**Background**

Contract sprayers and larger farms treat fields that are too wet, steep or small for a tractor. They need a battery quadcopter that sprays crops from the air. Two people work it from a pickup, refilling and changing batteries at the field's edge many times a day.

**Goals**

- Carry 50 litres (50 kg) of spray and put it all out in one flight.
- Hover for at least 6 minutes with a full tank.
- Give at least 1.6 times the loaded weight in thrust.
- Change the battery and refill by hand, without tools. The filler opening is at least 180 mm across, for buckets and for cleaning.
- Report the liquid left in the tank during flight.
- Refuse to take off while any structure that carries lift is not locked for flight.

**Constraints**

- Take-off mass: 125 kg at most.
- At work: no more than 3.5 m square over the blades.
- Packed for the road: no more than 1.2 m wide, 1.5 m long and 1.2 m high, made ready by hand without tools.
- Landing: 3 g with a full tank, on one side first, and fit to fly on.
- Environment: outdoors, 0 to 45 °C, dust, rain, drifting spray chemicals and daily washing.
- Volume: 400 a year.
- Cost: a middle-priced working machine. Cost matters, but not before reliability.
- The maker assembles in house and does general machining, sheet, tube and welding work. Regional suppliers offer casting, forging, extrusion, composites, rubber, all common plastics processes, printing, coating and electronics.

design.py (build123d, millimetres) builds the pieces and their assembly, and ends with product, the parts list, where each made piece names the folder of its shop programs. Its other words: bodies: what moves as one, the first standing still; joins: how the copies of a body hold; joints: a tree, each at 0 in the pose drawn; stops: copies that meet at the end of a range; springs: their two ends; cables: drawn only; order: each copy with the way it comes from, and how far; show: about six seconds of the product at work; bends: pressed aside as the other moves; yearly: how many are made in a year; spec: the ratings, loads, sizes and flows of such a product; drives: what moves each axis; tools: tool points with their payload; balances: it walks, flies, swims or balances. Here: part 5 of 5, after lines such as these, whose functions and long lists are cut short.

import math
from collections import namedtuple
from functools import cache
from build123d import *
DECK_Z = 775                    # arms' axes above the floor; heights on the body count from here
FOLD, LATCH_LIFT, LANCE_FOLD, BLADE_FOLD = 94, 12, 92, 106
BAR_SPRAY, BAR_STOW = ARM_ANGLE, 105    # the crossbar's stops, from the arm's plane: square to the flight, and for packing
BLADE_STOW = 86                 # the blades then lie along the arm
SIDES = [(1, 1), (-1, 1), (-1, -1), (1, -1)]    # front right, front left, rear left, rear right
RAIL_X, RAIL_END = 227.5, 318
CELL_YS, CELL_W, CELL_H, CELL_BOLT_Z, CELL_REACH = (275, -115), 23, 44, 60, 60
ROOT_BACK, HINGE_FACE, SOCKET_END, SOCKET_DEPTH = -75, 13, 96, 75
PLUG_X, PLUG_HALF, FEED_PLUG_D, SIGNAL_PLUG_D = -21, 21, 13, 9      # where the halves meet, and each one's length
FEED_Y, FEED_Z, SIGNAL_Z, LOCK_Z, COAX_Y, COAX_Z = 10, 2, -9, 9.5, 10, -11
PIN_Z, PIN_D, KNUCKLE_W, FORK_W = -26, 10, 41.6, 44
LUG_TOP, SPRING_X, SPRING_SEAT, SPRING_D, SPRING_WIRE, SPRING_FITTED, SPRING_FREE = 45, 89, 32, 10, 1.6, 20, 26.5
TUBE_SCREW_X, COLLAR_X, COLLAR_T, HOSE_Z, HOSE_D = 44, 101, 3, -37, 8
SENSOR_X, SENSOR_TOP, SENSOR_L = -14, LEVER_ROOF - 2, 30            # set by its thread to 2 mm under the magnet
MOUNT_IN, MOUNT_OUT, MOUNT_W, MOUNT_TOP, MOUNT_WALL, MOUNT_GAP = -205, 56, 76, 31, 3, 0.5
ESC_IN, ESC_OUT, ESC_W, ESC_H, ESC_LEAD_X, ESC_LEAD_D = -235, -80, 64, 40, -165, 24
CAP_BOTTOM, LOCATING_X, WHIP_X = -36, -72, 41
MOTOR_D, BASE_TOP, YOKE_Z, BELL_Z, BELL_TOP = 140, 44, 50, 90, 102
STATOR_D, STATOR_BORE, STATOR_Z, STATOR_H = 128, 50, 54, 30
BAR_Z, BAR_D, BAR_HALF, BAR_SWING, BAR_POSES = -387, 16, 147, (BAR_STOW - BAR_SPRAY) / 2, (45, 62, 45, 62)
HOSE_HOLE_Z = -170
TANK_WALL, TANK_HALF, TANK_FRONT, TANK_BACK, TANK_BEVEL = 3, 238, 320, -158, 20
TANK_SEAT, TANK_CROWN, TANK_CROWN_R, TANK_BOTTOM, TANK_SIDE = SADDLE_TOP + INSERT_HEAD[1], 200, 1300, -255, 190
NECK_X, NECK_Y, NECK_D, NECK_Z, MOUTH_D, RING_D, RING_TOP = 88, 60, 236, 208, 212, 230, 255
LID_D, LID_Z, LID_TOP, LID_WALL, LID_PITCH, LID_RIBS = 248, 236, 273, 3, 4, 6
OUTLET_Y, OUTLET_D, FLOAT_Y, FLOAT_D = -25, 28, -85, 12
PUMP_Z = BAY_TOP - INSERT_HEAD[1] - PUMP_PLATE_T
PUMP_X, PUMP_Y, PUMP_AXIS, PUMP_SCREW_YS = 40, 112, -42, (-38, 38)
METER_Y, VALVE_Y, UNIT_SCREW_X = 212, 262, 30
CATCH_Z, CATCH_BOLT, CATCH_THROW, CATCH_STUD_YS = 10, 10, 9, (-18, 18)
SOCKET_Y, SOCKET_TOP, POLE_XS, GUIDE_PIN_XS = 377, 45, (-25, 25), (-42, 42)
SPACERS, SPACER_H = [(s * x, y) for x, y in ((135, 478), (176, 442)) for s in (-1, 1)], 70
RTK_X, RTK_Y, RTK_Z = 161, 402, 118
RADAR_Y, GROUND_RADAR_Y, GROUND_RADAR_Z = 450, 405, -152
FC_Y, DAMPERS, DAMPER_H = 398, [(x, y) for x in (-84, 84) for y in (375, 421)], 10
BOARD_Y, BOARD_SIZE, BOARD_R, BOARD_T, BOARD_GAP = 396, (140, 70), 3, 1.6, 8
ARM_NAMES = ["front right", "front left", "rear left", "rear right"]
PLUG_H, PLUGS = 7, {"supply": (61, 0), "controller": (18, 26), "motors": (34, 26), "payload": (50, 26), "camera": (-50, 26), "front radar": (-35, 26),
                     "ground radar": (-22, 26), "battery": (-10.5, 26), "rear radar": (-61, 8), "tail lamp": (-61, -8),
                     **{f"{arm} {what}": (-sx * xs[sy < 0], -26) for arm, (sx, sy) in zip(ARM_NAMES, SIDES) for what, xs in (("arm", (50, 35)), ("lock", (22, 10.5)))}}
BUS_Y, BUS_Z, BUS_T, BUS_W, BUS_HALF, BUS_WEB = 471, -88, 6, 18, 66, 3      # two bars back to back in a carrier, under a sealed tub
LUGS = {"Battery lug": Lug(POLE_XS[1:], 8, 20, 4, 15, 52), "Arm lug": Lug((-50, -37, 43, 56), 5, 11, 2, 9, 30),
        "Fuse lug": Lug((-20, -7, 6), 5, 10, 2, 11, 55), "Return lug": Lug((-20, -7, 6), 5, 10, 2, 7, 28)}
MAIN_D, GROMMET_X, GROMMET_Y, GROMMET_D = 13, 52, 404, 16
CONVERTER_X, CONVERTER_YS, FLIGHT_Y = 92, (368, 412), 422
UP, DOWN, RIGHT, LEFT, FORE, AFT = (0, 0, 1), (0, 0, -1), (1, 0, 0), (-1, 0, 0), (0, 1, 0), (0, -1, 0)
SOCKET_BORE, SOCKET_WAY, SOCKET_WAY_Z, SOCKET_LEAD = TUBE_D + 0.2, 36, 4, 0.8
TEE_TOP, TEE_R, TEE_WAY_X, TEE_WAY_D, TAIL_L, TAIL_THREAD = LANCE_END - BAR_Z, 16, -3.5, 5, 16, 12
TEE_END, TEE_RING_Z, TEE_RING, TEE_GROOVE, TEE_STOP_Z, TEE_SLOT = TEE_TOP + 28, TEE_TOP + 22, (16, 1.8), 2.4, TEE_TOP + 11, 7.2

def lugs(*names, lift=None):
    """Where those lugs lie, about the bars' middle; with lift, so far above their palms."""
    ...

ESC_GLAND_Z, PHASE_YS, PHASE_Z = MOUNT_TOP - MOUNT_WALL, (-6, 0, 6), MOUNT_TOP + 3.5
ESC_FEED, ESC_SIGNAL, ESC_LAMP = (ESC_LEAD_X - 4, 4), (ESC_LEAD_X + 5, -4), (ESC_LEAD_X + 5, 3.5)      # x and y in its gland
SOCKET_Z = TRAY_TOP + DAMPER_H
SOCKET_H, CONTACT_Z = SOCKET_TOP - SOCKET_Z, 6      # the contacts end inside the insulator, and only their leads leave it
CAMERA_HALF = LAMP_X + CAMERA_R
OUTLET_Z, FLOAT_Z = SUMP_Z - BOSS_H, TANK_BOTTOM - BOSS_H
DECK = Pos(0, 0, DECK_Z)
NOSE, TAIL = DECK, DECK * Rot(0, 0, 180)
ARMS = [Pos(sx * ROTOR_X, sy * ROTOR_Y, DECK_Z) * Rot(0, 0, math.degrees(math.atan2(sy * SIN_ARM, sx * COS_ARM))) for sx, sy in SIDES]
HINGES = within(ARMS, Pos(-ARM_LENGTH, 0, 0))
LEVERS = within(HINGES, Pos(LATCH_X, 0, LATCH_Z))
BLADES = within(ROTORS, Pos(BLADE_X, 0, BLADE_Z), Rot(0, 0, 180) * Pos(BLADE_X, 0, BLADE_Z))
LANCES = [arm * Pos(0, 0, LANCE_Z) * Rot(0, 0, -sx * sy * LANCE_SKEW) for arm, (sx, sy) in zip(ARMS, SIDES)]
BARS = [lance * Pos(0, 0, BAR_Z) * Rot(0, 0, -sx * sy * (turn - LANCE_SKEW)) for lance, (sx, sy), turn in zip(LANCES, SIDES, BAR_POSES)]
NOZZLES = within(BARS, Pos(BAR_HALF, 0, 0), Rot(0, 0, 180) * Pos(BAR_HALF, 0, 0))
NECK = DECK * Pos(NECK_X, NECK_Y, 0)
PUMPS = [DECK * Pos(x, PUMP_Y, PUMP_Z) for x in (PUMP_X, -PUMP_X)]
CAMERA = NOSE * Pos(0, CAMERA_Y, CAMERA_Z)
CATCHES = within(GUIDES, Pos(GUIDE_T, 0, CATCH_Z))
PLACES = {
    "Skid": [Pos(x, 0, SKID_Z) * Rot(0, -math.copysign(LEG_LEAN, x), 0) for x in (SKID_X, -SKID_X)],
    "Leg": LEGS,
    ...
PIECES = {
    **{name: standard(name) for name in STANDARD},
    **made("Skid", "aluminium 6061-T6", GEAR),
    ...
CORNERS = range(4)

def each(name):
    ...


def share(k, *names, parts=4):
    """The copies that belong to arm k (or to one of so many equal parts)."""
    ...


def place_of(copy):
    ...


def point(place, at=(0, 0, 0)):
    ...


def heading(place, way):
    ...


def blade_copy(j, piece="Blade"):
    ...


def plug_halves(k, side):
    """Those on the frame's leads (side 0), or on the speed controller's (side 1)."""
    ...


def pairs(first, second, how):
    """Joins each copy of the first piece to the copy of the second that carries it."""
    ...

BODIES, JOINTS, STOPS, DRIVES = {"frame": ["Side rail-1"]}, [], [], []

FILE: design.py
for k, arm in enumerate(ARM_NAMES):
    n = k + 1
    BODIES[f"{arm} arm"] = share(k, "Arm socket", "Hinge bush", "Arm tube", "Tube screw", "Hose collar", "Latch spring", "Motor mount", "Mount cap",
                                 "Lead sleeve", "Blade strap", "Mount screw", "Speed controller", "Controller screw",
                                 "Motor screw", "Arm lamp", "Whip antenna", "Motor base", "Stator", "Bearing outer ring", "Lance bracket", "Locating screw",
                                 "Bracket screw", "Lance bolt", "Lance spring", "Lance nut", "Lance washer")
    BODIES[f"{arm} latch"] = share(k, "Latch lever", "Latch pin", "Latch clip", "Latch roller", "Latch magnet")    # the roller spins on its pin
    BODIES[f"{arm} rotor"] = share(k, "Motor bell", "Motor shaft", "Magnet ring", "Bearing inner ring", "Snap ring", "Blade hub", "Blade clamp", "Hub screw",
                                   "Bearing spring", "Blade pin", "Blade spring", "Blade washer", "Pin washer", "Pin nut")
    BODIES[f"{arm} lance"] = share(k, "Lance knuckle", "Lance tube", "Band clamp", "Lance stem", "Stem clamp")
    BODIES[f"{arm} crossbar"] = share(k, "Lance tee", "Swivel ring", "Stop insert", "Stop screw", "Hose tail", "Bar seal", "Feed pin", "Crossbar",
                                      "Nozzle body", "Nozzle seal", "Nozzle nut", "Nozzle ferrule", "Nozzle cap")
    across, swing = heading(ARMS[k], FORE), [BAR_POSES[k] - BAR_STOW, BAR_POSES[k] - BAR_SPRAY]
    JOINTS += [{"name": f"{arm} fold", "type": "hinge", "on": "frame", "moves": f"{arm} arm", "at": point(HINGES[k], (0, 0, PIN_Z)), "axis": across, "range": [0, FOLD],
                "after": {f"{arm} latch": LATCH_LIFT, f"{arm} lance": LANCE_FOLD, f"{arm} crossbar": swing[0]},
                "holds_by": [f"Latch roller-{n}", f"Latch adjuster-{n}"]},       # when open; folded, the clip's pads hold it
               # off its hook the lever sinks 3 degrees more, on to the socket
               {"name": f"{arm} latch", "type": "hinge", "on": f"{arm} arm", "moves": f"{arm} latch", "at": point(LEVERS[k]), "axis": across, "range": [0, LATCH_LIFT]},
               {"name": f"{arm} rotor", "type": "hinge", "on": f"{arm} arm", "moves": f"{arm} rotor", "at": point(ARMS[k], (0, 0, BELL_Z)), "axis": [0, 0, 1]},
               {"name": f"{arm} lance", "type": "hinge", "on": f"{arm} arm", "moves": f"{arm} lance", "at": point(LANCES[k]), "axis": heading(LANCES[k], FORE),
                "range": [0, LANCE_FOLD], "holds_by": [f"Lance washer-{2 * n}", f"Lance knuckle-{n}"]},
               {"name": f"{arm} crossbar", "type": "hinge", "on": f"{arm} lance", "moves": f"{arm} crossbar", "at": point(BARS[k], (0, 0, TEE_RING_Z)),
                "axis": [0, 0, math.prod(SIDES[k])], "range": swing,
                "holds_by": [f"Swivel ring-{n}", f"Lance stem-{n}"]}]
    STOPS += [{"joint": f"{arm} fold", "at": 0, "between": [f"Arm socket-{n}", f"Arm root-{n}"]},
              {"joint": f"{arm} fold", "at": FOLD, "between": [f"Arm tube-{n}", f"Arm clip-{n}"]},
              {"joint": f"{arm} latch", "at": 0, "between": [f"Latch roller-{n}", f"Arm root-{n}"]},
              {"joint": f"{arm} latch", "at": LATCH_LIFT, "between": [f"Latch lever-{n}", f"Arm socket-{n}"]},
              *[{"joint": f"{arm} lance", "at": at, "between": [f"Lance knuckle-{n}", f"Lance bracket-{n}"]} for at in (0, LANCE_FOLD)],
              *[{"joint": f"{arm} crossbar", "at": at, "between": [f"Stop screw-{n}", f"Lance stem-{n}"]} for at in swing]]
    DRIVES.append({"joint": f"{arm} rotor", "by": [f"Stator-{n}", f"Magnet ring-{n}"], "rated": 17, "peak": 35, "speed": 2500 * 6})
    for j in (2 * k, 2 * k + 1):
        name = f"{arm} blade {j % 2 + 1}"
        BODIES[name] = [blade_copy(j), blade_copy(j, "Blade core"), f"Blade bush-{j + 1}"]
        JOINTS.append({"name": name, "type": "hinge", "on": f"{arm} rotor", "moves": name, "at": point(BLADES[j]), "axis": [0, 0, 1], "range": [-BLADE_FOLD, BLADE_FOLD],
                       "holds_by": [f"Blade washer-{2 * j + 1}", blade_copy(j)]})
        STOPS += [{"joint": name, "at": at, "between": [blade_copy(j), f"Blade hub-{n}"]} for at in (-BLADE_FOLD, BLADE_FOLD)]
BODIES["camera"] = ["Camera head-1", *each("Camera lens")]
# the range is the gimbal's own; the chin's window passes the view down to 50 degrees only
JOINTS.append({"name": "camera tilt", "type": "hinge", "on": "frame", "moves": "camera", "at": point(CAMERA), "axis": [-1, 0, 0], "range": [-15, 90]})
DRIVES.append({"joint": "camera tilt", "by": ["Camera yoke-1", "Camera head-1"], "rated": 0.03, "peak": 0.06, "speed": 90})
for n, name in enumerate(("right pump", "left pump"), 1):
    BODIES[name] = [f"Pump rotor-{n}"]
    JOINTS.append({"name": name, "type": "hinge", "on": "frame", "moves": name, "at": point(PUMPS[n - 1], (0, 40, PUMP_AXIS)), "axis": [0, 1, 0]})
    # 2.67 cm3 a turn at 65 % takes 0.26 N m at 4 bar, and 0.33 when the bypass opens
    DRIVES.append({"joint": name, "by": [f"Pump-{n}", f"Pump rotor-{n}"], "rated": 0.35, "peak": 0.8, "speed": 3000 * 6})
BODIES["lid"] = ["Lid-1", "Lid gasket-1", "Breather-1"]
JOINTS.append({"name": "lid", "type": "screw", "on": "frame", "moves": "lid", "at": point(NECK, (0, 0, LID_Z)), "axis": [0, 0, 1], "pitch": LID_PITCH,
               "range": [0, 1800], "comes_out": True})
STOPS.append({"joint": "lid", "at": 0, "between": ["Lid-1", "Neck ring-1"]})
for n, name in enumerate(("right battery catch", "left battery catch"), 1):
    BODIES[name] = [f"Catch bolt-{n}"]
    JOINTS.append({"name": name, "type": "slide", "on": "frame", "moves": name, "at": point(CATCHES[n - 1]), "axis": heading(CATCHES[n - 1], RIGHT),
                   "range": [0, CATCH_THROW], "holds_by": [f"Catch bolt-{n}", f"Catch case-{n}"]})
    STOPS += [{"joint": name, "at": at, "between": [f"Catch bolt-{n}", f"Catch case-{n}"]} for at in (0, CATCH_THROW)]
BODIES["battery"] = ["Battery-1"]
JOINTS.append({"name": "battery", "type": "slide", "on": "frame", "moves": "battery", "at": point(PLACES["Battery"][0]), "axis": [0, 0, 1], "range": [0, 300],
               "after": {"right battery catch": CATCH_THROW, "left battery catch": CATCH_THROW}, "comes_out": True, "holds_by": ["Catch bolt-1", "Battery-1"]})
STOPS.append({"joint": "battery", "at": 0, "between": ["Battery-1", "Mid beam-1"]})

JOINS = [*pairs("Leg", "Leg plate", "weld"), *pairs("Leg doubler", "Leg plate", "weld"),        # the landing gear is TIG welded in a fixture
         *pairs("Leg doubler", "Leg", "weld"),                  # plug welds
         *pairs("Leg plug", "Leg doubler", "press"),
         *[[f"Leg-{k + 1}", f"{name}-{n}", "weld"] for k, (sx, sy) in enumerate(SIDES)
           for name, n in (("Skid", 1 + (sx < 0)), ("Side brace", 1 + (sx < 0)), ("Guard", 1 + (sy < 0)))],
         *[[f"Foot-{k + 1}", f"Skid-{1 + (sx < 0)}", "press"] for k, (sx, sy) in enumerate(SIDES)],     # stretched on, and keyed by the leg
         *[[f"Frame corner-{k + 1}", f"{name}-{n}", "glue"] for k, (sx, sy) in enumerate(SIDES)         # epoxy fills the play round the tongues
           for name, n in (("Side rail", 1 + (sx < 0)), ("Cross member", 1 + (sy < 0)))],
         *[[copy, f"Side rail-{2 - n // 2}", "stake"] for n, copy in enumerate(each("Cell insert"))],   # rivet nuts, set by pulling
         *pairs("Clip pad", "Arm clip", "glue"), *pairs("Cable holder", "Side rail", "glue"),
         *pairs("Root dowel", "Frame corner", "press"), *pairs("Lead sleeve", "Arm tube", "glue"), *pairs("Blade strap", "Arm tube", "tie"),
         *[[*pair, "overmould"] for j, bush in enumerate(each("Blade bush")) for core in [blade_copy(j, "Blade core")]
           for pair in ((core, bush), (blade_copy(j), core), (blade_copy(j), bush))],
         *pairs("Hinge bush", "Arm socket", "press"),           # sold oversize for the reamed H7 bore, and drawn as fitted
         *pairs("Arm tube", "Arm socket", "glue"), *pairs("Hose collar", "Arm tube", "glue"), *pairs("Arm lamp", "Arm tube", "glue"),
         *pairs("Latch magnet", "Latch lever", "glue"), *pairs("Motor mount", "Arm tube", "clamp"), *pairs("Mount cap", "Arm tube", "clamp"),
         *pairs("Stator", "Motor base", "glue"), *pairs("Bearing outer ring", "Motor base", "press"),
         *[[copy, f"Motor shaft-{n + 1}", "glue"] for n, copy in enumerate(each("Bearing inner ring")[::2])],       # the lower one, with retaining compound
         *pairs("Motor shaft", "Motor bell", "press"), *pairs("Magnet ring", "Motor bell", "glue"),
         *pairs("Lance tube", "Lance knuckle", "glue"), *pairs("Band clamp", "Lance tube", "crimp"), *pairs("Lance stem", "Lance tube", "glue"),
         *pairs("Stem clamp", "Lance stem", "crimp"), *pairs("Feed pin", "Lance tee", "press"), *pairs("Nozzle ferrule", "Crossbar", "crimp"),
         *pairs("Stop insert", "Lance tee", "press"),           # knurled, and melted in
         *pairs("Plug holder", "Arm root", "press"), *pairs("Signal socket", "Plug holder", "press"), *pairs("Signal plug", "Signal socket", "press"),
         *pairs("Feed plug", "Feed socket", "press"),
         *[[copy, f"Plug holder-{k + 1}", "press"] for k in CORNERS for copy in plug_halves(k, 0)[:2]],
         ["Neck ring-1", "Tank-1", "weld"],                     # hot-plate weld
         ["Outlet boss-1", "Tank-1", "weld"], ["Sensor boss-1", "Tank-1", "weld"],                      # spin welds
         ["Breather-1", "Lid-1", "snap"], ["Fill screen-1", "Neck ring-1", "rests"],
         ["Lid gasket-1", "Lid-1", "press"],                    # a tenth wider than its groove
         *pairs("Tank insert", "Tank", "press"),                # knurled, and melted in
         *[[copy, "Nose hood-1" if n < len(SPACERS) else "Tail hood-1", "press"]                        # knurled, and melted in
           for n, copy in enumerate(each("Hood insert"))],
         *[[copy, "Nose chin-1" if n < 2 else "Tail pan-1", "glue"] for n, copy in enumerate(each("Grommet"))],
         ["Tail lamp-1", "Tail pan-1", "glue"],
         *pairs("Catch stud", "Battery guide", "press"), *pairs("Tray grommet", "Tail tray", "snap"),
         ["Bus seal-1", "Bus carrier-1", "glue"], ["Tub gasket-1", "Bus carrier-1", "glue"]]


# ---------------------------------------------------------------- order of assembly
def put(names, way=UP, travel=None):
    """Steps for copies that come from that way, in their own coordinates."""
    ways = {}
    for copy in each(names) if isinstance(names, str) else names:
        ways.setdefault(tuple(heading(place_of(copy), way)), []).append(copy)
    return [{"put": group, **({"from": list(way), "travel": travel} if travel else {})} for way, group in ways.items()]


def singly(name, path):
    """One copy a step, along a path that is given for the front right corner."""
    return [{"put": [copy], "path": [[x * math.copysign(1, at[0]), y * math.copysign(1, at[1]), z] for x, y, z in path]}
            for copy in each(name) for at in [point(place_of(copy))]]


def group(name, steps, way, travel):
    return [{"group": name, "steps": steps}, {"put": [f"@{name}"], "from": list(way), "travel": travel}]


def gear_side(side):
    legs = [k + 1 for k in CORNERS if SIDES[k][0] == (1, -1)[side]]
    return [*put([f"Skid-{side + 1}"]), *put([f"Leg-{n}" for n in legs], UP, 30), *put([f"Side brace-{side + 1}"], UP, 400),
            *put([f"Leg doubler-{n}" for n in legs], UP, 110), *put([f"Leg plate-{n}" for n in legs], UP, 20)]


def frame_end(end):
    return [*put([f"Cross member-{end + 1}"]), *put(share(end, "Frame corner", parts=2), RIGHT, 60)]


def blade_steps(j):
    return [*put([f"Blade bush-{j + 1}"]), *put([blade_copy(j, "Blade core")], UP, 15), *put([blade_copy(j)], UP, 15)]


def nozzle_steps(j):
    on = lambda *names: share(j, *names, parts=len(NOZZLES))
    body = [{"put": on("Nozzle body", "Nozzle cap")}, *put(on("Nozzle seal"), DOWN, 20)]
    return [*put(on("Nozzle nut"), UP, 35), *put(on("Nozzle ferrule"), DOWN, 25), *group(f"nozzle {j + 1}", body, heading(NOZZLES[j], RIGHT), 35)]


def arm_steps(k):
    arm, on = ARM_NAMES[k], lambda *names: share(k, *names)
    low, high = [[*pair] for pair in zip(on("Bearing outer ring"), on("Bearing inner ring"))]
    rotor = [*put(on("Motor bell")), *put(on("Motor shaft"), UP, 80), *put(on("Magnet ring"), DOWN, 60)]
    motor = [*put(on("Motor base")), *put(low, DOWN, 25), *put(high, UP, 15), *put(on("Stator"), UP, 45), *put(on("Bearing spring"), UP, 10),
             *group(f"{arm} bell", rotor, UP, 70), *put(on("Snap ring"), DOWN, 10),
             *put(on("Motor mount"), DOWN, 20), *put(on("Motor screw"), UP, 50)]
    lever = [*put(on("Latch lever")), *put(on("Latch magnet"), DOWN, 10), {"put": on("Latch roller"), "from": list(DOWN), "travel": 20},
             *put(on("Latch pin")[1:], UP, 50), *put(on("Latch clip")[1:], LEFT, 12)]
    tee = [*put(on("Lance tee")), *put(on("Stop insert"), UP, 10), *put(on("Bar seal"), UP, 15), *put(on("Crossbar"), RIGHT, 170), *put(on("Feed pin"), UP, 45),
           *put(on("Swivel ring"), UP, 30), *put(on("Hose tail"), UP, 15)]
    lance = [*put(on("Lance tube")), *put(on("Band clamp")[1:], UP, 40), *put(on("Band clamp")[:1], UP, 25), *put(on("Lance knuckle"), UP, 40),
             *put(on("Lance stem"), DOWN, 40), *put(on("Stem clamp"), DOWN, 12), *group(f"{arm} tee", tee, DOWN, 50),
             *put(on("Stop screw"), UP, 12), *nozzle_steps(2 * k), *nozzle_steps(2 * k + 1)]
    steps = [*put(on("Arm tube")), *put(on("Hose collar"), DOWN, 100), *put(on("Arm socket"), LEFT, 90), *put(on("Tube screw"), UP, 12),
             *put(on("Lead sleeve"), UP, 12), *put(on("Hinge bush"), UP, 15), {"put": on("Blade strap"), "in_place": "wound"},
             *group(f"{arm} motor", motor, UP, 40), *put(on("Mount cap"), DOWN, 40), *put(on("Mount screw"), UP, 30), *put(on("Arm lamp"), UP, 15),
             *put(on("Whip antenna"), UP, 15),
             # the controller's leads are fed down the sleeve and out at the socket, and the lamp's is drawn up and plugged in, before it is set down
             *put(on("Speed controller"), UP, 15), *put(on("Controller screw"), UP, 45),
             *put(on("Lance bracket"), DOWN, 10), *put(on("Locating screw", "Bracket screw"), UP, 55), *group(f"{arm} lance tube", lance, DOWN, 60),
             {"put": on("Lance washer"), "from": heading(LANCES[k], (1, 0, -1)), "travel": 60},
             *put(on("Lance bolt"), UP, 50), *put(on("Lance spring"), DOWN, 15), *put(on("Lance nut"), UP, 15)]
    blades = [step for j in (2 * k, 2 * k + 1) for step in (*put([f"Blade spring-{j + 1}"], UP, 40), *put([f"Blade washer-{2 * j + 1}"], UP, 40),
                                                            *group(f"blade {j + 1}", blade_steps(j), UP, 40),
                                                            *put([f"Blade washer-{2 * j + 2}"], UP, 25))]
    outward = heading(ARMS[k], RIGHT)       # the plugs are mated with the arm held just off its root
    plugs = [*put(on("Plug holder"), UP, 60), *[{"put": plug_halves(k, side), "from": outward, "travel": 60} for side in (0, 1)]]
    return [*plugs, *group(f"{arm} arm tube", steps, outward, 60), *put(on("Hinge pin"), UP, 80), *put(on("Hinge washer"), UP, 15),
            *put(on("Hinge nut"), UP, 15), *put(on("Latch spring"), UP, 25),
            *group(f"{arm} lever", lever, UP, 30), *put(on("Latch pin")[:1], UP, 50), *put(on("Latch clip")[:1], LEFT, 12),
            *group(f"{arm} hub", [*put(on("Blade hub")), *put(on("Blade pin"), DOWN, 45)], UP, 10), *blades, *put(on("Blade clamp"), UP, 20),
            *put(on("Hub screw"), UP, 50), *put(on("Pin washer"), UP, 15), *put(on("Pin nut"), UP, 15)]


def guide_steps(side):
    on = lambda *names: share(side, *names, parts=2)
    steps = [*put(on("Battery guide")), *put(on("Catch stud"), DOWN, 15), *put(on("Catch case", "Catch bolt"), RIGHT, 15), *put(on("Catch nut"), UP, 10)]
    return group(f"guide {side + 1} with catch", steps, DOWN, 100)


def hood_steps(end, name, more=()):
    on = lambda piece: share(end, piece, parts=2)
    steps = [*put(name), *put(on("Hood insert"), UP, 12), *put(on("Hood spacer"), UP, 12), *more]
    return [*group(f"{name} with spacers", steps, UP, 200), *put(on("Hood screw"), UP, 15)]


FRAME_STEPS = [*frame_end(0), {"put": each("Side rail"), "from": list(AFT), "travel": 100}, *group("rear cross member", frame_end(1), AFT, 100),
               *put("Rail screw", UP, 15),
               {"put": each("Mid beam"), "from": list(UP), "travel": 70}, *put("Beam screw", UP, 40),
               *[step for n in (0, 1) for step in guide_steps(n)],
               *put("Cross bolt", UP, 40), *put("Guide bolt", UP, 30),
               *put("Cross nut", UP, 12), *put("Guide nut", UP, 12), *put("Cell insert", UP, 20), *put("Load cell", UP, 10), *put("Cell screw", UP, 45),
               *put("Cable holder", LEFT, 10)]
NOSE_STEPS = [*put("Nose tray"), *put(["Radar-1"], UP, 10),
              {"put": ["Camera yoke-1", "Camera head-1", *each("Camera lens")], "from": list(DOWN), "travel": 30}, *put("Yoke screw", UP, 20),
              *put(each("Damper")[:4], UP, 10), *put("Flight controller", UP, 10), *put(each("Damper screw")[:4], UP, 10),
              *put("Board post", UP, 10), *put("Hub board", UP, 10),
              *put("Board screw", UP, 10)]
CARRIER_STEPS = [*put("Bus carrier"), {"put": each("Bus bar"), "from": list(RIGHT), "travel": 140}, *put("Bus seal", UP, 15), *put("Tub gasket", FORE, 35)]

# The socket comes with its two leads, whose lugs drop through the tray's window and go on the bars before it is screwed down. M8 take 9 N m, M5 take 3.
TAIL_STEPS = [*put("Tail tray"), *put("Tray grommet", UP, 10), *put(each("Damper")[4:], UP, 10),
              *put(["Radar-2", "Avionics converter-1", "Pump converter-1", "Flight converter-1"], UP, 10), *put("Unit screw", UP, 15), *put("Converter screw", UP, 70),
              *group("carrier with bus bars", CARRIER_STEPS, DOWN, 10), *put("Carrier screw", UP, 15),
              *put(["Battery socket-1", *each("Socket contact"), "Data contact-1", "Socket seal-1"], UP, 10),
              *put([copy for name in LUGS for copy in each(name)], AFT, 45), *put(each("Main washer") + each("Terminal washer"), UP, 15),
              *put(each("Main screw") + each("Terminal screw"), UP, 20), *put(each("Damper screw")[4:], UP, 70),
              *put("Bus tub", FORE, 35), *put("Tub screw", UP, 20)]
PUMP_STEPS = [*put("Pump plate"), *[{"put": [f"Pump-{n}", f"Pump rotor-{n}"], "from": list(DOWN), "travel": 10} for n in (1, 2)],
              *put(["Flow meter-1", "Valve block-1"], DOWN, 10), *put("Pump screw", UP, 15)]
TANK_STEPS = [*put("Tank"), *put("Tank insert", UP, 20), *put("Neck ring", UP, 25), *put("Outlet boss", DOWN, 10), *put("Sensor boss", DOWN, 10),
              *group("outlet", [*put("Strainer"), *put("Strainer seal", UP, 60)], DOWN, 60),
              *group("level switch", [*put("Level sensor"), *put("Sensor seal", UP, 75)], DOWN, 75),
              *put("Tank saddle", DOWN, 10), *put("Saddle washer", UP, 10), *put("Saddle screw", UP, 20),
              *group("pumps", PUMP_STEPS, DOWN, 140), *put("Plate washer", UP, 10), *put("Plate screw", UP, 20)]
ORDER = [*gear_side(0), {"put": each("Guard"), "from": list(LEFT), "travel": 20}, *group("left skid", gear_side(1), LEFT, 30), *put("Foot", DOWN, 170),
         *put("Leg plug", UP, 25), *group("frame", FRAME_STEPS, UP, 260), *put("Leg screw", UP, 690),
         *put("Arm clip", FORE, 15), *put("Clip pad", UP, 20), *put("Clip screw", UP, 45),
         *put("Root dowel", UP, 12), *put("Arm root", RIGHT, 12), *put("Root screw", UP, 110), *put("Latch adjuster", UP, 15),
         *put("Lock sensor", UP, 15), *put("Setting nut", UP, 22),
         *group("tank with pumps", TANK_STEPS, UP, 400), *put("Tank screw", UP, 25),
         *group("nose tray with avionics", NOSE_STEPS, FORE, 60), *group("tail tray with bus bars", TAIL_STEPS, AFT, 60),
         *singly("Tray screw", [(0, 0, -90), (0, 300, 0)]), *put("Tray stay", UP, 10), *put("Stay screw", UP, 20), *put("Stay foot screw", UP, 15),
         *[step for k in CORNERS for step in arm_steps(k)],     # the frame's harness is laid to each arm root first; each cover's lead has a service loop
         *hood_steps(0, "Nose hood", [*put("RTK antenna", UP, 15), *put("RTK nut", UP, 12)]), *hood_steps(1, "Tail hood"),
         {"group": "chin with radar", "steps": [*put("Nose chin"), *put(each("Grommet")[:2], UP, 40), *put("Ground radar", UP, 20),
                                                *put("Radar screw", UP, 20)]}, {"put": ["@chin with radar"], "path": [[0, 8, 0], [0, 0, -70], [0, 250, 0]]},
         *group("pan with lamp", [*put("Tail pan"), *put(each("Grommet")[2:], UP, 40), *put("Tail lamp", FORE, 20)], DOWN, 110), *put("Pan screw", UP, 160),
         *put("Fill screen", UP, 140), *group("lid with gasket", [*put("Lid"), *put("Breather", UP, 15), *put("Lid gasket", DOWN, 25)], UP, 30),
         {"put": ["Battery-1"], "from": list(UP), "travel": 340, "aside": {f"Catch bolt-{n}": [s * CATCH_THROW, 0, 0] for n, s in ((1, 1), (2, -1))}}]

# ---------------------------------------------------------------- cables and hoses
RED, DARK, PALE = "#b02820 plastic", "black rubber", "#f0f0ea plastic"
POWER_D, SIGNAL_D, LEAD_D, THIN_D = 7, 4.5, 3, 2.2
LANE_Z = -62.5                  # the harness runs under the side rails
HUB = PLACES["Hub board"][0]
RADAR_LOOP = [(75, 422, -110), (75, 375, -113), (-75, 375, -116), (-75, 450, -120), (0, 450, -124)]       # slack, so that the chin comes right off while plugged in


def via(place, *points, body="frame"):
    return [(body, Vector(point(place, p))) for p in points]


def mirrored(sx, sy, *points):
    """Points of the body's front right quarter, taken to another quarter."""
    return via(DECK, *[(sx * x, sy * y, z) for x, y, z in points])


def cable(d, finish, corners):
    """Straight from corner to corner, with a bend of 3.2 diameters at each."""
    ways = [(b[1] - a[1]).normalized() for a, b in zip(corners, corners[1:])]
    stations = [(*corners[0], ways[0])]
    for (body, at), before, after in zip(corners[1:-1], ways, ways[1:]):
        reach = max(3.2 * d * math.tan(math.radians(before.get_angle(after)) / 2), 2)
        stations += [(body, at - before * reach, before), (body, at + after * reach, after)]
    stations.append((*corners[-1], ways[-1]))
    return {"d": d, "finish": finish, "through": [[body, [round(v, 2) for v in at], [round(v, 4) for v in way]] for body, at, way in stations]}


def to_plug(name, z):
    """Across at that height, and up into a plug of the hub board."""
    x, y, mouth = point(HUB, (*PLUGS[name], BOARD_T + PLUG_H - 2))
    return via(Pos(), (x, y, DECK_Z + z), (x, y, mouth))


def into_nose(sx, x, z, y, low):
    """Through the chin's gap and inward, behind the screw wells."""
    return mirrored(sx, 1, (x, y, z), (105, y, low))


def riser(k, back, across, z, low):
    """Up beside the frame corner and into its bore."""
    return via(HINGES[k], (ROOT_BACK - back, across, low), (ROOT_BACK - back, across, z))


def rail_lane(sx, x, z):
    """From the rear corner to the front one."""
    return mirrored(sx, 1, (x, -270, z), (x, 290, z))


def mouths(name):
    """Where the leads leave those lugs, in the tail's coordinates: the plus bar's, then the minus bar's."""
    return [tuple(point(Pos(0, BUS_Y, BUS_Z) * place, (0, -LUGS[name].reach, LUGS[name].barrel / 2 + 0.2))) for place in lugs(name)]


def arm_cables(k):
    (sx, sy), name, arm = SIDES[k], ARM_NAMES[k], f"{ARM_NAMES[k]} arm"
    out = -sx * sy          # toward the side rail, across the arm
    in_tube = lambda *points: via(ARMS[k], *points, body=arm)
    through_hinge = lambda y, z: via(HINGES[k], (PLUG_X + PLUG_HALF, y, z)) + via(HINGES[k], (32, y, z + SOCKET_WAY_Z), body=arm)
    to_holder = lambda y0, z0, y, z: via(HINGES[k], (ROOT_BACK + 10, y0, z0), (PLUG_X - PLUG_HALF - 6, y, z), (PLUG_X - PLUG_HALF, y, z))

    def coiled(start):
        """Two loose turns in the tube give the 50 mm that the fold takes."""
        angles = [math.radians(start + 90 * n) for n in range(9)]
        return via(HINGES[k], *[(100 + 39 * n, 18.5 * math.cos(a), 18.5 * math.sin(a)) for n, a in enumerate(angles)], body=arm)

    cables = []
    for lane in (0, 1):     # supply pair; the front arms take the outer lugs
        n = 2 * (sy < 0) + lane
        lug = sorted(mouths("Arm lug")[4 * lane:4 * lane + 4], key=lambda at: sx * at[0])[sy < 0]
        y, x, z, across = 372 - 8 * n, 191 - 9 * lane, LANE_Z + 12 * (sy < 0), out * (4.5 - 9 * lane)
        way = via(TAIL, lug, (lug[0], y, lug[2])) + mirrored(sx, -1, (x, y, z))
        if sy > 0:
            way += mirrored(sx, 1, (x, -316, z), (x + 16, -270, z), (x + 16, 235 - 12 * lane, z)) + riser(k, 84, across, 3, z)
        else:
            way += mirrored(sx, -1, (x - 2, 280, z), (x - 2, 280, 3)) + via(HINGES[k], (ROOT_BACK - 66, across, 3))
        side = math.copysign(1, across)
        cables.append(cable(POWER_D, DARK, way + to_holder(across, 3, side * FEED_Y, FEED_Z)))
        gland = in_tube(*[(ESC_FEED[0], side * ESC_FEED[1], z) for z in (-4, ESC_GLAND_Z)])
        cables.append(cable(POWER_D, DARK, through_hinge(side * FEED_Y, FEED_Z) + coiled(90 - 10 * across) + gland))

    def from_nose(x, front, rear):
        """From under the hub board to the foot of the riser."""
        return (rail_lane(sx, x, -42) + into_nose(sx, *rear) if sy < 0 else into_nose(sx, *front))[::-1]

    low = -42 if sy < 0 else -60
    signal = to_plug(f"{name} arm", -74 + 5 * sy)[::-1] + from_nose(199, (168, -60, 358, -62), (196, -43, 370, -62)) + riser(k, 72, 0, -6, low)
    cables.append(cable(SIGNAL_D, DARK, signal + to_holder(0, -6, 0, SIGNAL_Z)))
    cables.append(cable(SIGNAL_D, DARK, through_hinge(0, SIGNAL_Z) + coiled(270 - 30 * out) + in_tube((*ESC_SIGNAL, -7.5), (*ESC_SIGNAL, ESC_GLAND_Z))))
    lock = to_plug(f"{name} lock", -86 + 2 * sy)[::-1] + from_nose(203.5, (150, -55, 346, -55), (196, -49, 352, -55)) + riser(k, 102, 0, LOCK_Z, low + 5)
    cables.append(cable(THIN_D, DARK, lock + via(HINGES[k], (SENSOR_X, 0, LOCK_Z), (SENSOR_X, 0, SENSOR_TOP - SENSOR_L))))
    if k < len(PLACES["Whip antenna"]):
        x = 12 if sy < 0 else 36
        coax = mirrored(sx, 1, (x, FC_Y, 22), (x, FC_Y, 42), (104, 380 + x / 2, 42), (104, 380 + x / 2, -48))
        coax += from_nose(206.5, (176, -48, 346, -48), (190, -43, 352, -48)) + riser(k, 66, out * 6.5, -6, low) + to_holder(out * 6.5, -6, out * COAX_Y, COAX_Z)[:-1]
        coax += through_hinge(out * COAX_Y, COAX_Z) + coiled(270 + 40 * out)
        cables.append(cable(THIN_D, DARK, coax + in_tube((-20, out * 6.5, -7.5), (WHIP_X, 0, -14), (WHIP_X, 0, CAP_BOTTOM + 8))))
    slack = [(-70, 10, 13), (-70, -10, 13), (-145, -10, 13), (-145, -14, -3), (-60, -16, -3)]      # it lets the controller be lifted off to pull the lamp's plug
    cables.append(cable(THIN_D, DARK, in_tube((*ESC_LAMP, ESC_GLAND_Z + 8), (*ESC_LAMP, 13), *slack, (MOUNT_OUT - 8, -8, 10))))
    cables += [cable(5.5, DARK, in_tube((ESC_OUT - 4, y, PHASE_Z), (-65, y, PHASE_Z), (-53, y, STATOR_Z - 6))) for y in PHASE_YS]

    tail = PUMP_Z - (18 if sy > 0 else 38)
    hose = mirrored(sx, 1, (52, VALVE_Y, tail), (150 if sy > 0 else 206, VALVE_Y, tail)) + ([] if sy > 0 else mirrored(sx, 1, (206, 150, -82), (206, -270, -82)))
    hose += mirrored(sx, sy, (228, 322, -82)) + via(HINGES[k], (-50, 0, -64)) + via(HINGES[k], (25, 0, -64), (75, 0, HOSE_Z), body=arm)
    hose += in_tube((MOUNT_IN - 40, 0, HOSE_Z), (-110, 30 * out, -60))
    hose += via(LANCES[k], (20, 32 * out, -40), (26, 0, -128), (0, 0, HOSE_HOLE_Z - 34), body=f"{name} lance")
    hose += via(PLACES["Hose tail"][k], (0, 0, TAIL_L + 40), (0, 0, TAIL_L), body=f"{name} crossbar")
    return [*cables, cable(HOSE_D, PALE, hose)]


def supply_cables():
    """Battery socket to bus bars, bus bars to converters, and on to the hub board and the pumps."""
    cables = []
    for (x, y, z), finish in zip(mouths("Battery lug"), (RED, DARK)):
        cables.append(cable(MAIN_D, finish, via(TAIL, (x, y, z), (x, SOCKET_Y, z), (x, SOCKET_Y, SOCKET_Z + CONTACT_Z))))
    inlets = [(22 - CONVERTER_X, 400, -8), (-25, FLIGHT_Y - 6, -16), (CONVERTER_X - 22, 400, -8)]
    for name, finish, row in (("Fuse lug", RED, GROMMET_Y + 2), ("Return lug", DARK, GROMMET_Y - 2)):
        for n, ((x, y, z), inlet) in enumerate(zip(sorted(mouths(name)), inlets)):
            hole, under = math.copysign(GROMMET_X + 2 - 4 * (n % 2), inlet[0]), -46 - 4 * (n % 2)
            cables.append(cable(LEAD_D, finish, via(TAIL, (x, y, z), (x, row, z), (x * 0.7, row, under), (hole, row, under), (hole, row, inlet[2]),
                                                    (inlet[0], inlet[1] + row - GROMMET_Y, inlet[2]))))

    def from_converter(sx):
        return mirrored(sx, -1, (CONVERTER_X + 22, 395, 0), (150, 395, 0), (150, 395, -43), (196, 345, -43), (196, 300, -43)) + rail_lane(sx, 197, -52)

    cables.append(cable(SIGNAL_D, DARK, from_converter(-1) + into_nose(-1, 190, -56, 364, -70) + to_plug("supply", -70)))
    motor = lambda s, z: mirrored(s, 1, (PUMP_X + 26, PUMP_Y + 105, PUMP_Z + PUMP_AXIS + z), (PUMP_X + 26, PUMP_Y + 70, PUMP_Z + PUMP_AXIS + z))
    cables.append(cable(SIGNAL_D, DARK, from_converter(1)[:-1] + mirrored(1, 1, (197, 240, -52), (180, 250, -130)) + motor(1, 0)))
    under = mirrored(1, 1, (PUMP_X + 14, PUMP_Y + 70, PUMP_Z - 64), (PUMP_X + 14, 234, PUMP_Z - 64))
    return [*cables, cable(SIGNAL_D, DARK, under + mirrored(-1, 1, (PUMP_X + 14, 234, PUMP_Z - 64), (PUMP_X + 14, PUMP_Y + 70, PUMP_Z - 64)))]


def avionics_cables():
    from_tail = lambda x, y, sx=1: mirrored(sx, -1, (x - 14, 345, -41), (x - 4, 305, -48)) + rail_lane(sx, x, -52) + into_nose(sx, x - 18, -58, y, -70)
    ways = [(SIGNAL_D, to_plug("controller", -68)[::-1] + mirrored(-1, 1, (104, 408, -68), (104, 408, -4), (74, 400, -4))),
            (SIGNAL_D, to_plug("motors", -74)[::-1] + mirrored(-1, 1, (104, 428, -74), (104, 428, -4), (74, 420, -4))),
            (LEAD_D, mirrored(-1, -1, (25, FLIGHT_Y, -16), (60, 430, -26), (150, 430, -26), (150, 430, -41), (160, 400, -41)) + from_tail(202, 358, -1)
             + mirrored(-1, 1, (104, 418, -70), (104, 418, -8), (74, 410, -8))),
            (LEAD_D, via(CAMERA, (CAMERA_HALF + 16, -11, 5), (CAMERA_HALF + 16, -28, 3)) + via(NOSE, (104, 442, -50), (104, 442, -8), (74, 416, -8))),
            (LEAD_D, to_plug("camera", -64)[::-1] + via(CAMERA, (CAMERA_HALF + 16, -45, -18), (CAMERA_HALF + 16, -28, 0), (CAMERA_HALF + 16, -12, 0))),
            (LEAD_D, to_plug("front radar", -68)[::-1] + via(NOSE, (104, 432, -68), (104, 432, 0), (70, RADAR_Y, 0), (45, RADAR_Y, 0))),
            (LEAD_D, to_plug("ground radar", -108)[::-1] + via(NOSE, *RADAR_LOOP, (0, GROUND_RADAR_Y, -124), (0, GROUND_RADAR_Y, GROUND_RADAR_Z + 12))),
            (LEAD_D, mirrored(-1, -1, (0, SOCKET_Y, SOCKET_TOP - 20), (0, SOCKET_Y, -56), (100, 364, -56), (150, 364, -46)) + from_tail(206, 347, -1)
             + to_plug("battery", -78)),
            (LEAD_D, mirrored(1, -1, (45, RADAR_Y, 0), (150, RADAR_Y, 0), (150, RADAR_Y - 10, -40.5), (160, 400, -40.5))
             + from_tail(202, 364) + to_plug("rear radar", -72)),
            (THIN_D, mirrored(1, -1, (0, 506, -41), (0, 486, -41), (100, 486, -41), (100, 480, -115), (150, 470, -115), (150, 470, -44), (156, 400, -44))
             + from_tail(206, 352) + to_plug("tail lamp", -66)),
            (SIGNAL_D, to_plug("payload", -92)[::-1] + into_nose(-1, 148, -63, 352, -80)[::-1]
             + mirrored(-1, 1, (148, 310, -63), (20, 310, PUMP_Z - 26), (20, VALVE_Y + 14, PUMP_Z - 26))),
            (LEAD_D, via(DECK, (0, VALVE_Y - 14, PUMP_Z - 10), (0, METER_Y + 15, PUMP_Z - 10))),
            (THIN_D, via(DECK, (0, METER_Y, PUMP_Z - 34), (0, METER_Y, OUTLET_Z - 44), (0, FLOAT_Y, OUTLET_Z - 44), (0, FLOAT_Y, FLOAT_Z - 8)))]
    for sx in (-1, 1):
        ways += [(THIN_D, mirrored(sx, 1, (RTK_X, RTK_Y, RTK_Z - 10), (RTK_X, RTK_Y, 50), (100, 470, 56), (20, 470, 70), (20, FC_Y, 80), (60, FC_Y, 70), (60, FC_Y, 22))),
                 (LEAD_D, mirrored(sx, 1, (PUMP_X - 5, METER_Y - 15, PUMP_Z - 16), (PUMP_X - 5, PUMP_Y + 70, PUMP_Z - 16)))]
        for n, y in enumerate(CELL_YS):
            lead = mirrored(sx, 1, (RAIL_X - CELL_W / 2, y, 38), (203, y, 38), (203 + 8 * n, y, -47 - 5 * n), (211 - 12 * (1 - n), 300, -47 - 5 * n))
            lead += into_nose(sx, 178 + 4 * n, -43 - 9 * n, 358 + 2 * n, -50)
            ways.append((LEAD_D, lead + mirrored(sx, 1, *[(x, 382 + 5 * n, z) for x, z in ((101 + 6 * n, -54), (101 + 6 * n, 4 * n), (74, 4 * n))])))
    return [cable(d, DARK, corners) for d, corners in ways]


def pump_hoses(sx):
    """Strainer to pump, pump to flow meter, flow meter to valve."""
    tail, outlet = OUTLET_Z - 16, PUMP_Z - 83
    return [cable(12, PALE, mirrored(sx, 1, (44, OUTLET_Y, tail), (125, OUTLET_Y, tail), (125, PUMP_Y - 40, tail - 14), (PUMP_X, PUMP_Y - 40, tail - 14),
                                     (PUMP_X, PUMP_Y - 40, PUMP_Z - 104))),
            cable(HOSE_D, PALE, mirrored(sx, 1, (PUMP_X, PUMP_Y + 9, outlet), (PUMP_X, PUMP_Y + 40, outlet), (22, METER_Y, outlet), (22, METER_Y, PUMP_Z - 46))),
            cable(HOSE_D, PALE, mirrored(sx, 1, (22, METER_Y + 15, PUMP_Z - 18), (22, VALVE_Y - 14, PUMP_Z - 18)))]


CABLES = [*[run for k in CORNERS for run in arm_cables(k)], *supply_cables(), *avionics_cables(), *pump_hoses(1), *pump_hoses(-1)]


def all_arms(**joints):
    return {f"{arm} {joint.replace('_', ' ')}": value for arm in ARM_NAMES for joint, value in joints.items()}


def crossbars(angle):
    return {f"{arm} crossbar": pose - angle for arm, pose in zip(ARM_NAMES, BAR_POSES)}


SPRAYING = {**{f"{arm} rotor": 1440 * (-1) ** k for k, arm in enumerate(ARM_NAMES)}, "right pump": 1440, "left pump": 1440, "camera tilt": 45}
SHOW = [{"move": SPRAYING, "seconds": 2.2, "steady": True},
        {"move": {**all_arms(latch=LATCH_LIFT, lance=LANCE_FOLD, blade_1=BLADE_STOW, blade_2=-BLADE_STOW), **crossbars(BAR_STOW), "camera tilt": 0}, "seconds": 1},
        {"move": all_arms(fold=FOLD), "seconds": 1.3},
        {"move": all_arms(fold=0), "seconds": 1.3},
        {"move": all_arms(latch=0, lance=0, crossbar=0, blade_1=0, blade_2=0), "seconds": 0.7}]
# the way between these two runs through the hoses, pumps, meter and valves
FLOWS = [{"of": "water", "bar": 0, "in": point(NECK, (0, 0, NECK_Z - 5)), "out": point(PLACES["Strainer"][0], (42, 0, -16)), "bore": 8},
         {"of": "water", "bar": 4, "in": point(PLACES["Hose tail"][0], (0, 0, TAIL_L - 2)), "out": point(PLACES["Nozzle cap"][0], (0, 0, 23)), "bore": 1.2}]

product = {
    "name": "Agricultural spraying quadcopter drone, 50 litres",
    "yearly": 400,
    "pieces": PIECES,
    "bodies": BODIES,
    "joins": JOINS,
    "joints": JOINTS,
    "stops": STOPS,
    "drives": DRIVES,
    "springs": [{"copy": f"Latch spring-{k + 1}", "from": [f"{arm} arm", point(HINGES[k], (SPRING_X, 0, SPRING_SEAT))],
                 "to": [f"{arm} latch", point(HINGES[k], (SPRING_X, 0, SPRING_SEAT + SPRING_FITTED))]}
                for k, arm in enumerate(ARM_NAMES)],
    "bends": [pair[:2] for pair in pairs("Clip pad", "Arm tube", None)],
    "tools": [{"on": "Tank-1", "at": point(DECK, (0, OUTLET_Y + 45, TANK_BOTTOM + TANK_WALL)), "payload_kg": 50}],
    # Rails. 66.6 V, 210 A in hover and 550 A for seconds, from the battery, whose button and pre-charge switch the whole aircraft,
    #   through its socket and two short 50 mm2 leads to the covered bus bars. The battery's fuse guards the motors' feeds; each converter has a 10 A fuse at the bar.
    #   Each motor: three 8 mm2 phase leads from its 80 A (200 A peak) speed controller, whose 10 mm2 pair and signal lead plug in at the arm root; sensorless, no brake.
    # 48 V, 6 A, from the pump converter: both pumps, which have their own drivers and Hall sensors.
    # 12 V, 2 A, from the flight converter, by a lead of its own: the flight controller, and nothing else.
    # 12 V, 5 A, from the avionics converter, through the hub board, with a resetting fuse for each plug: the flight controller's second input, camera and its
    #   tilt motor, three radars, flow meter, and by the board's MOSFETs both valves and the five lamps.
    # 5 V, 0.1 A, from the hub board: four lock switches, whose gate bars take-off.
    # Each speed controller has a PWM line of its own and the motors' CAN bus, through the hub board; a second CAN bus serves camera, radars, flow meter and pumps,
    #   and by the socket's data contacts the battery's board, whose cell voltages, current and temperature start the warning and the automatic landing.
    # The flight controller's two leads are keyed at the hub board: the motors' header has no pin 1, and that cavity of its lead's plug is blanked.
    # The camera's video lead, load cells and antennas go straight to the flight controller, the level switch to the flow meter. The handset stops the motors, and so does the flight controller when one of them dies.
    "cables": CABLES,
    "balances": True,
    "order": ORDER,
    "show": SHOW,
    "spec": {"grams": 52000, "volts": 66.6, "watts": 14000, "run_hours": 0.11, "use": "vehicle, outdoor, wet", "rpm": 1850, "flows": FLOWS},
}
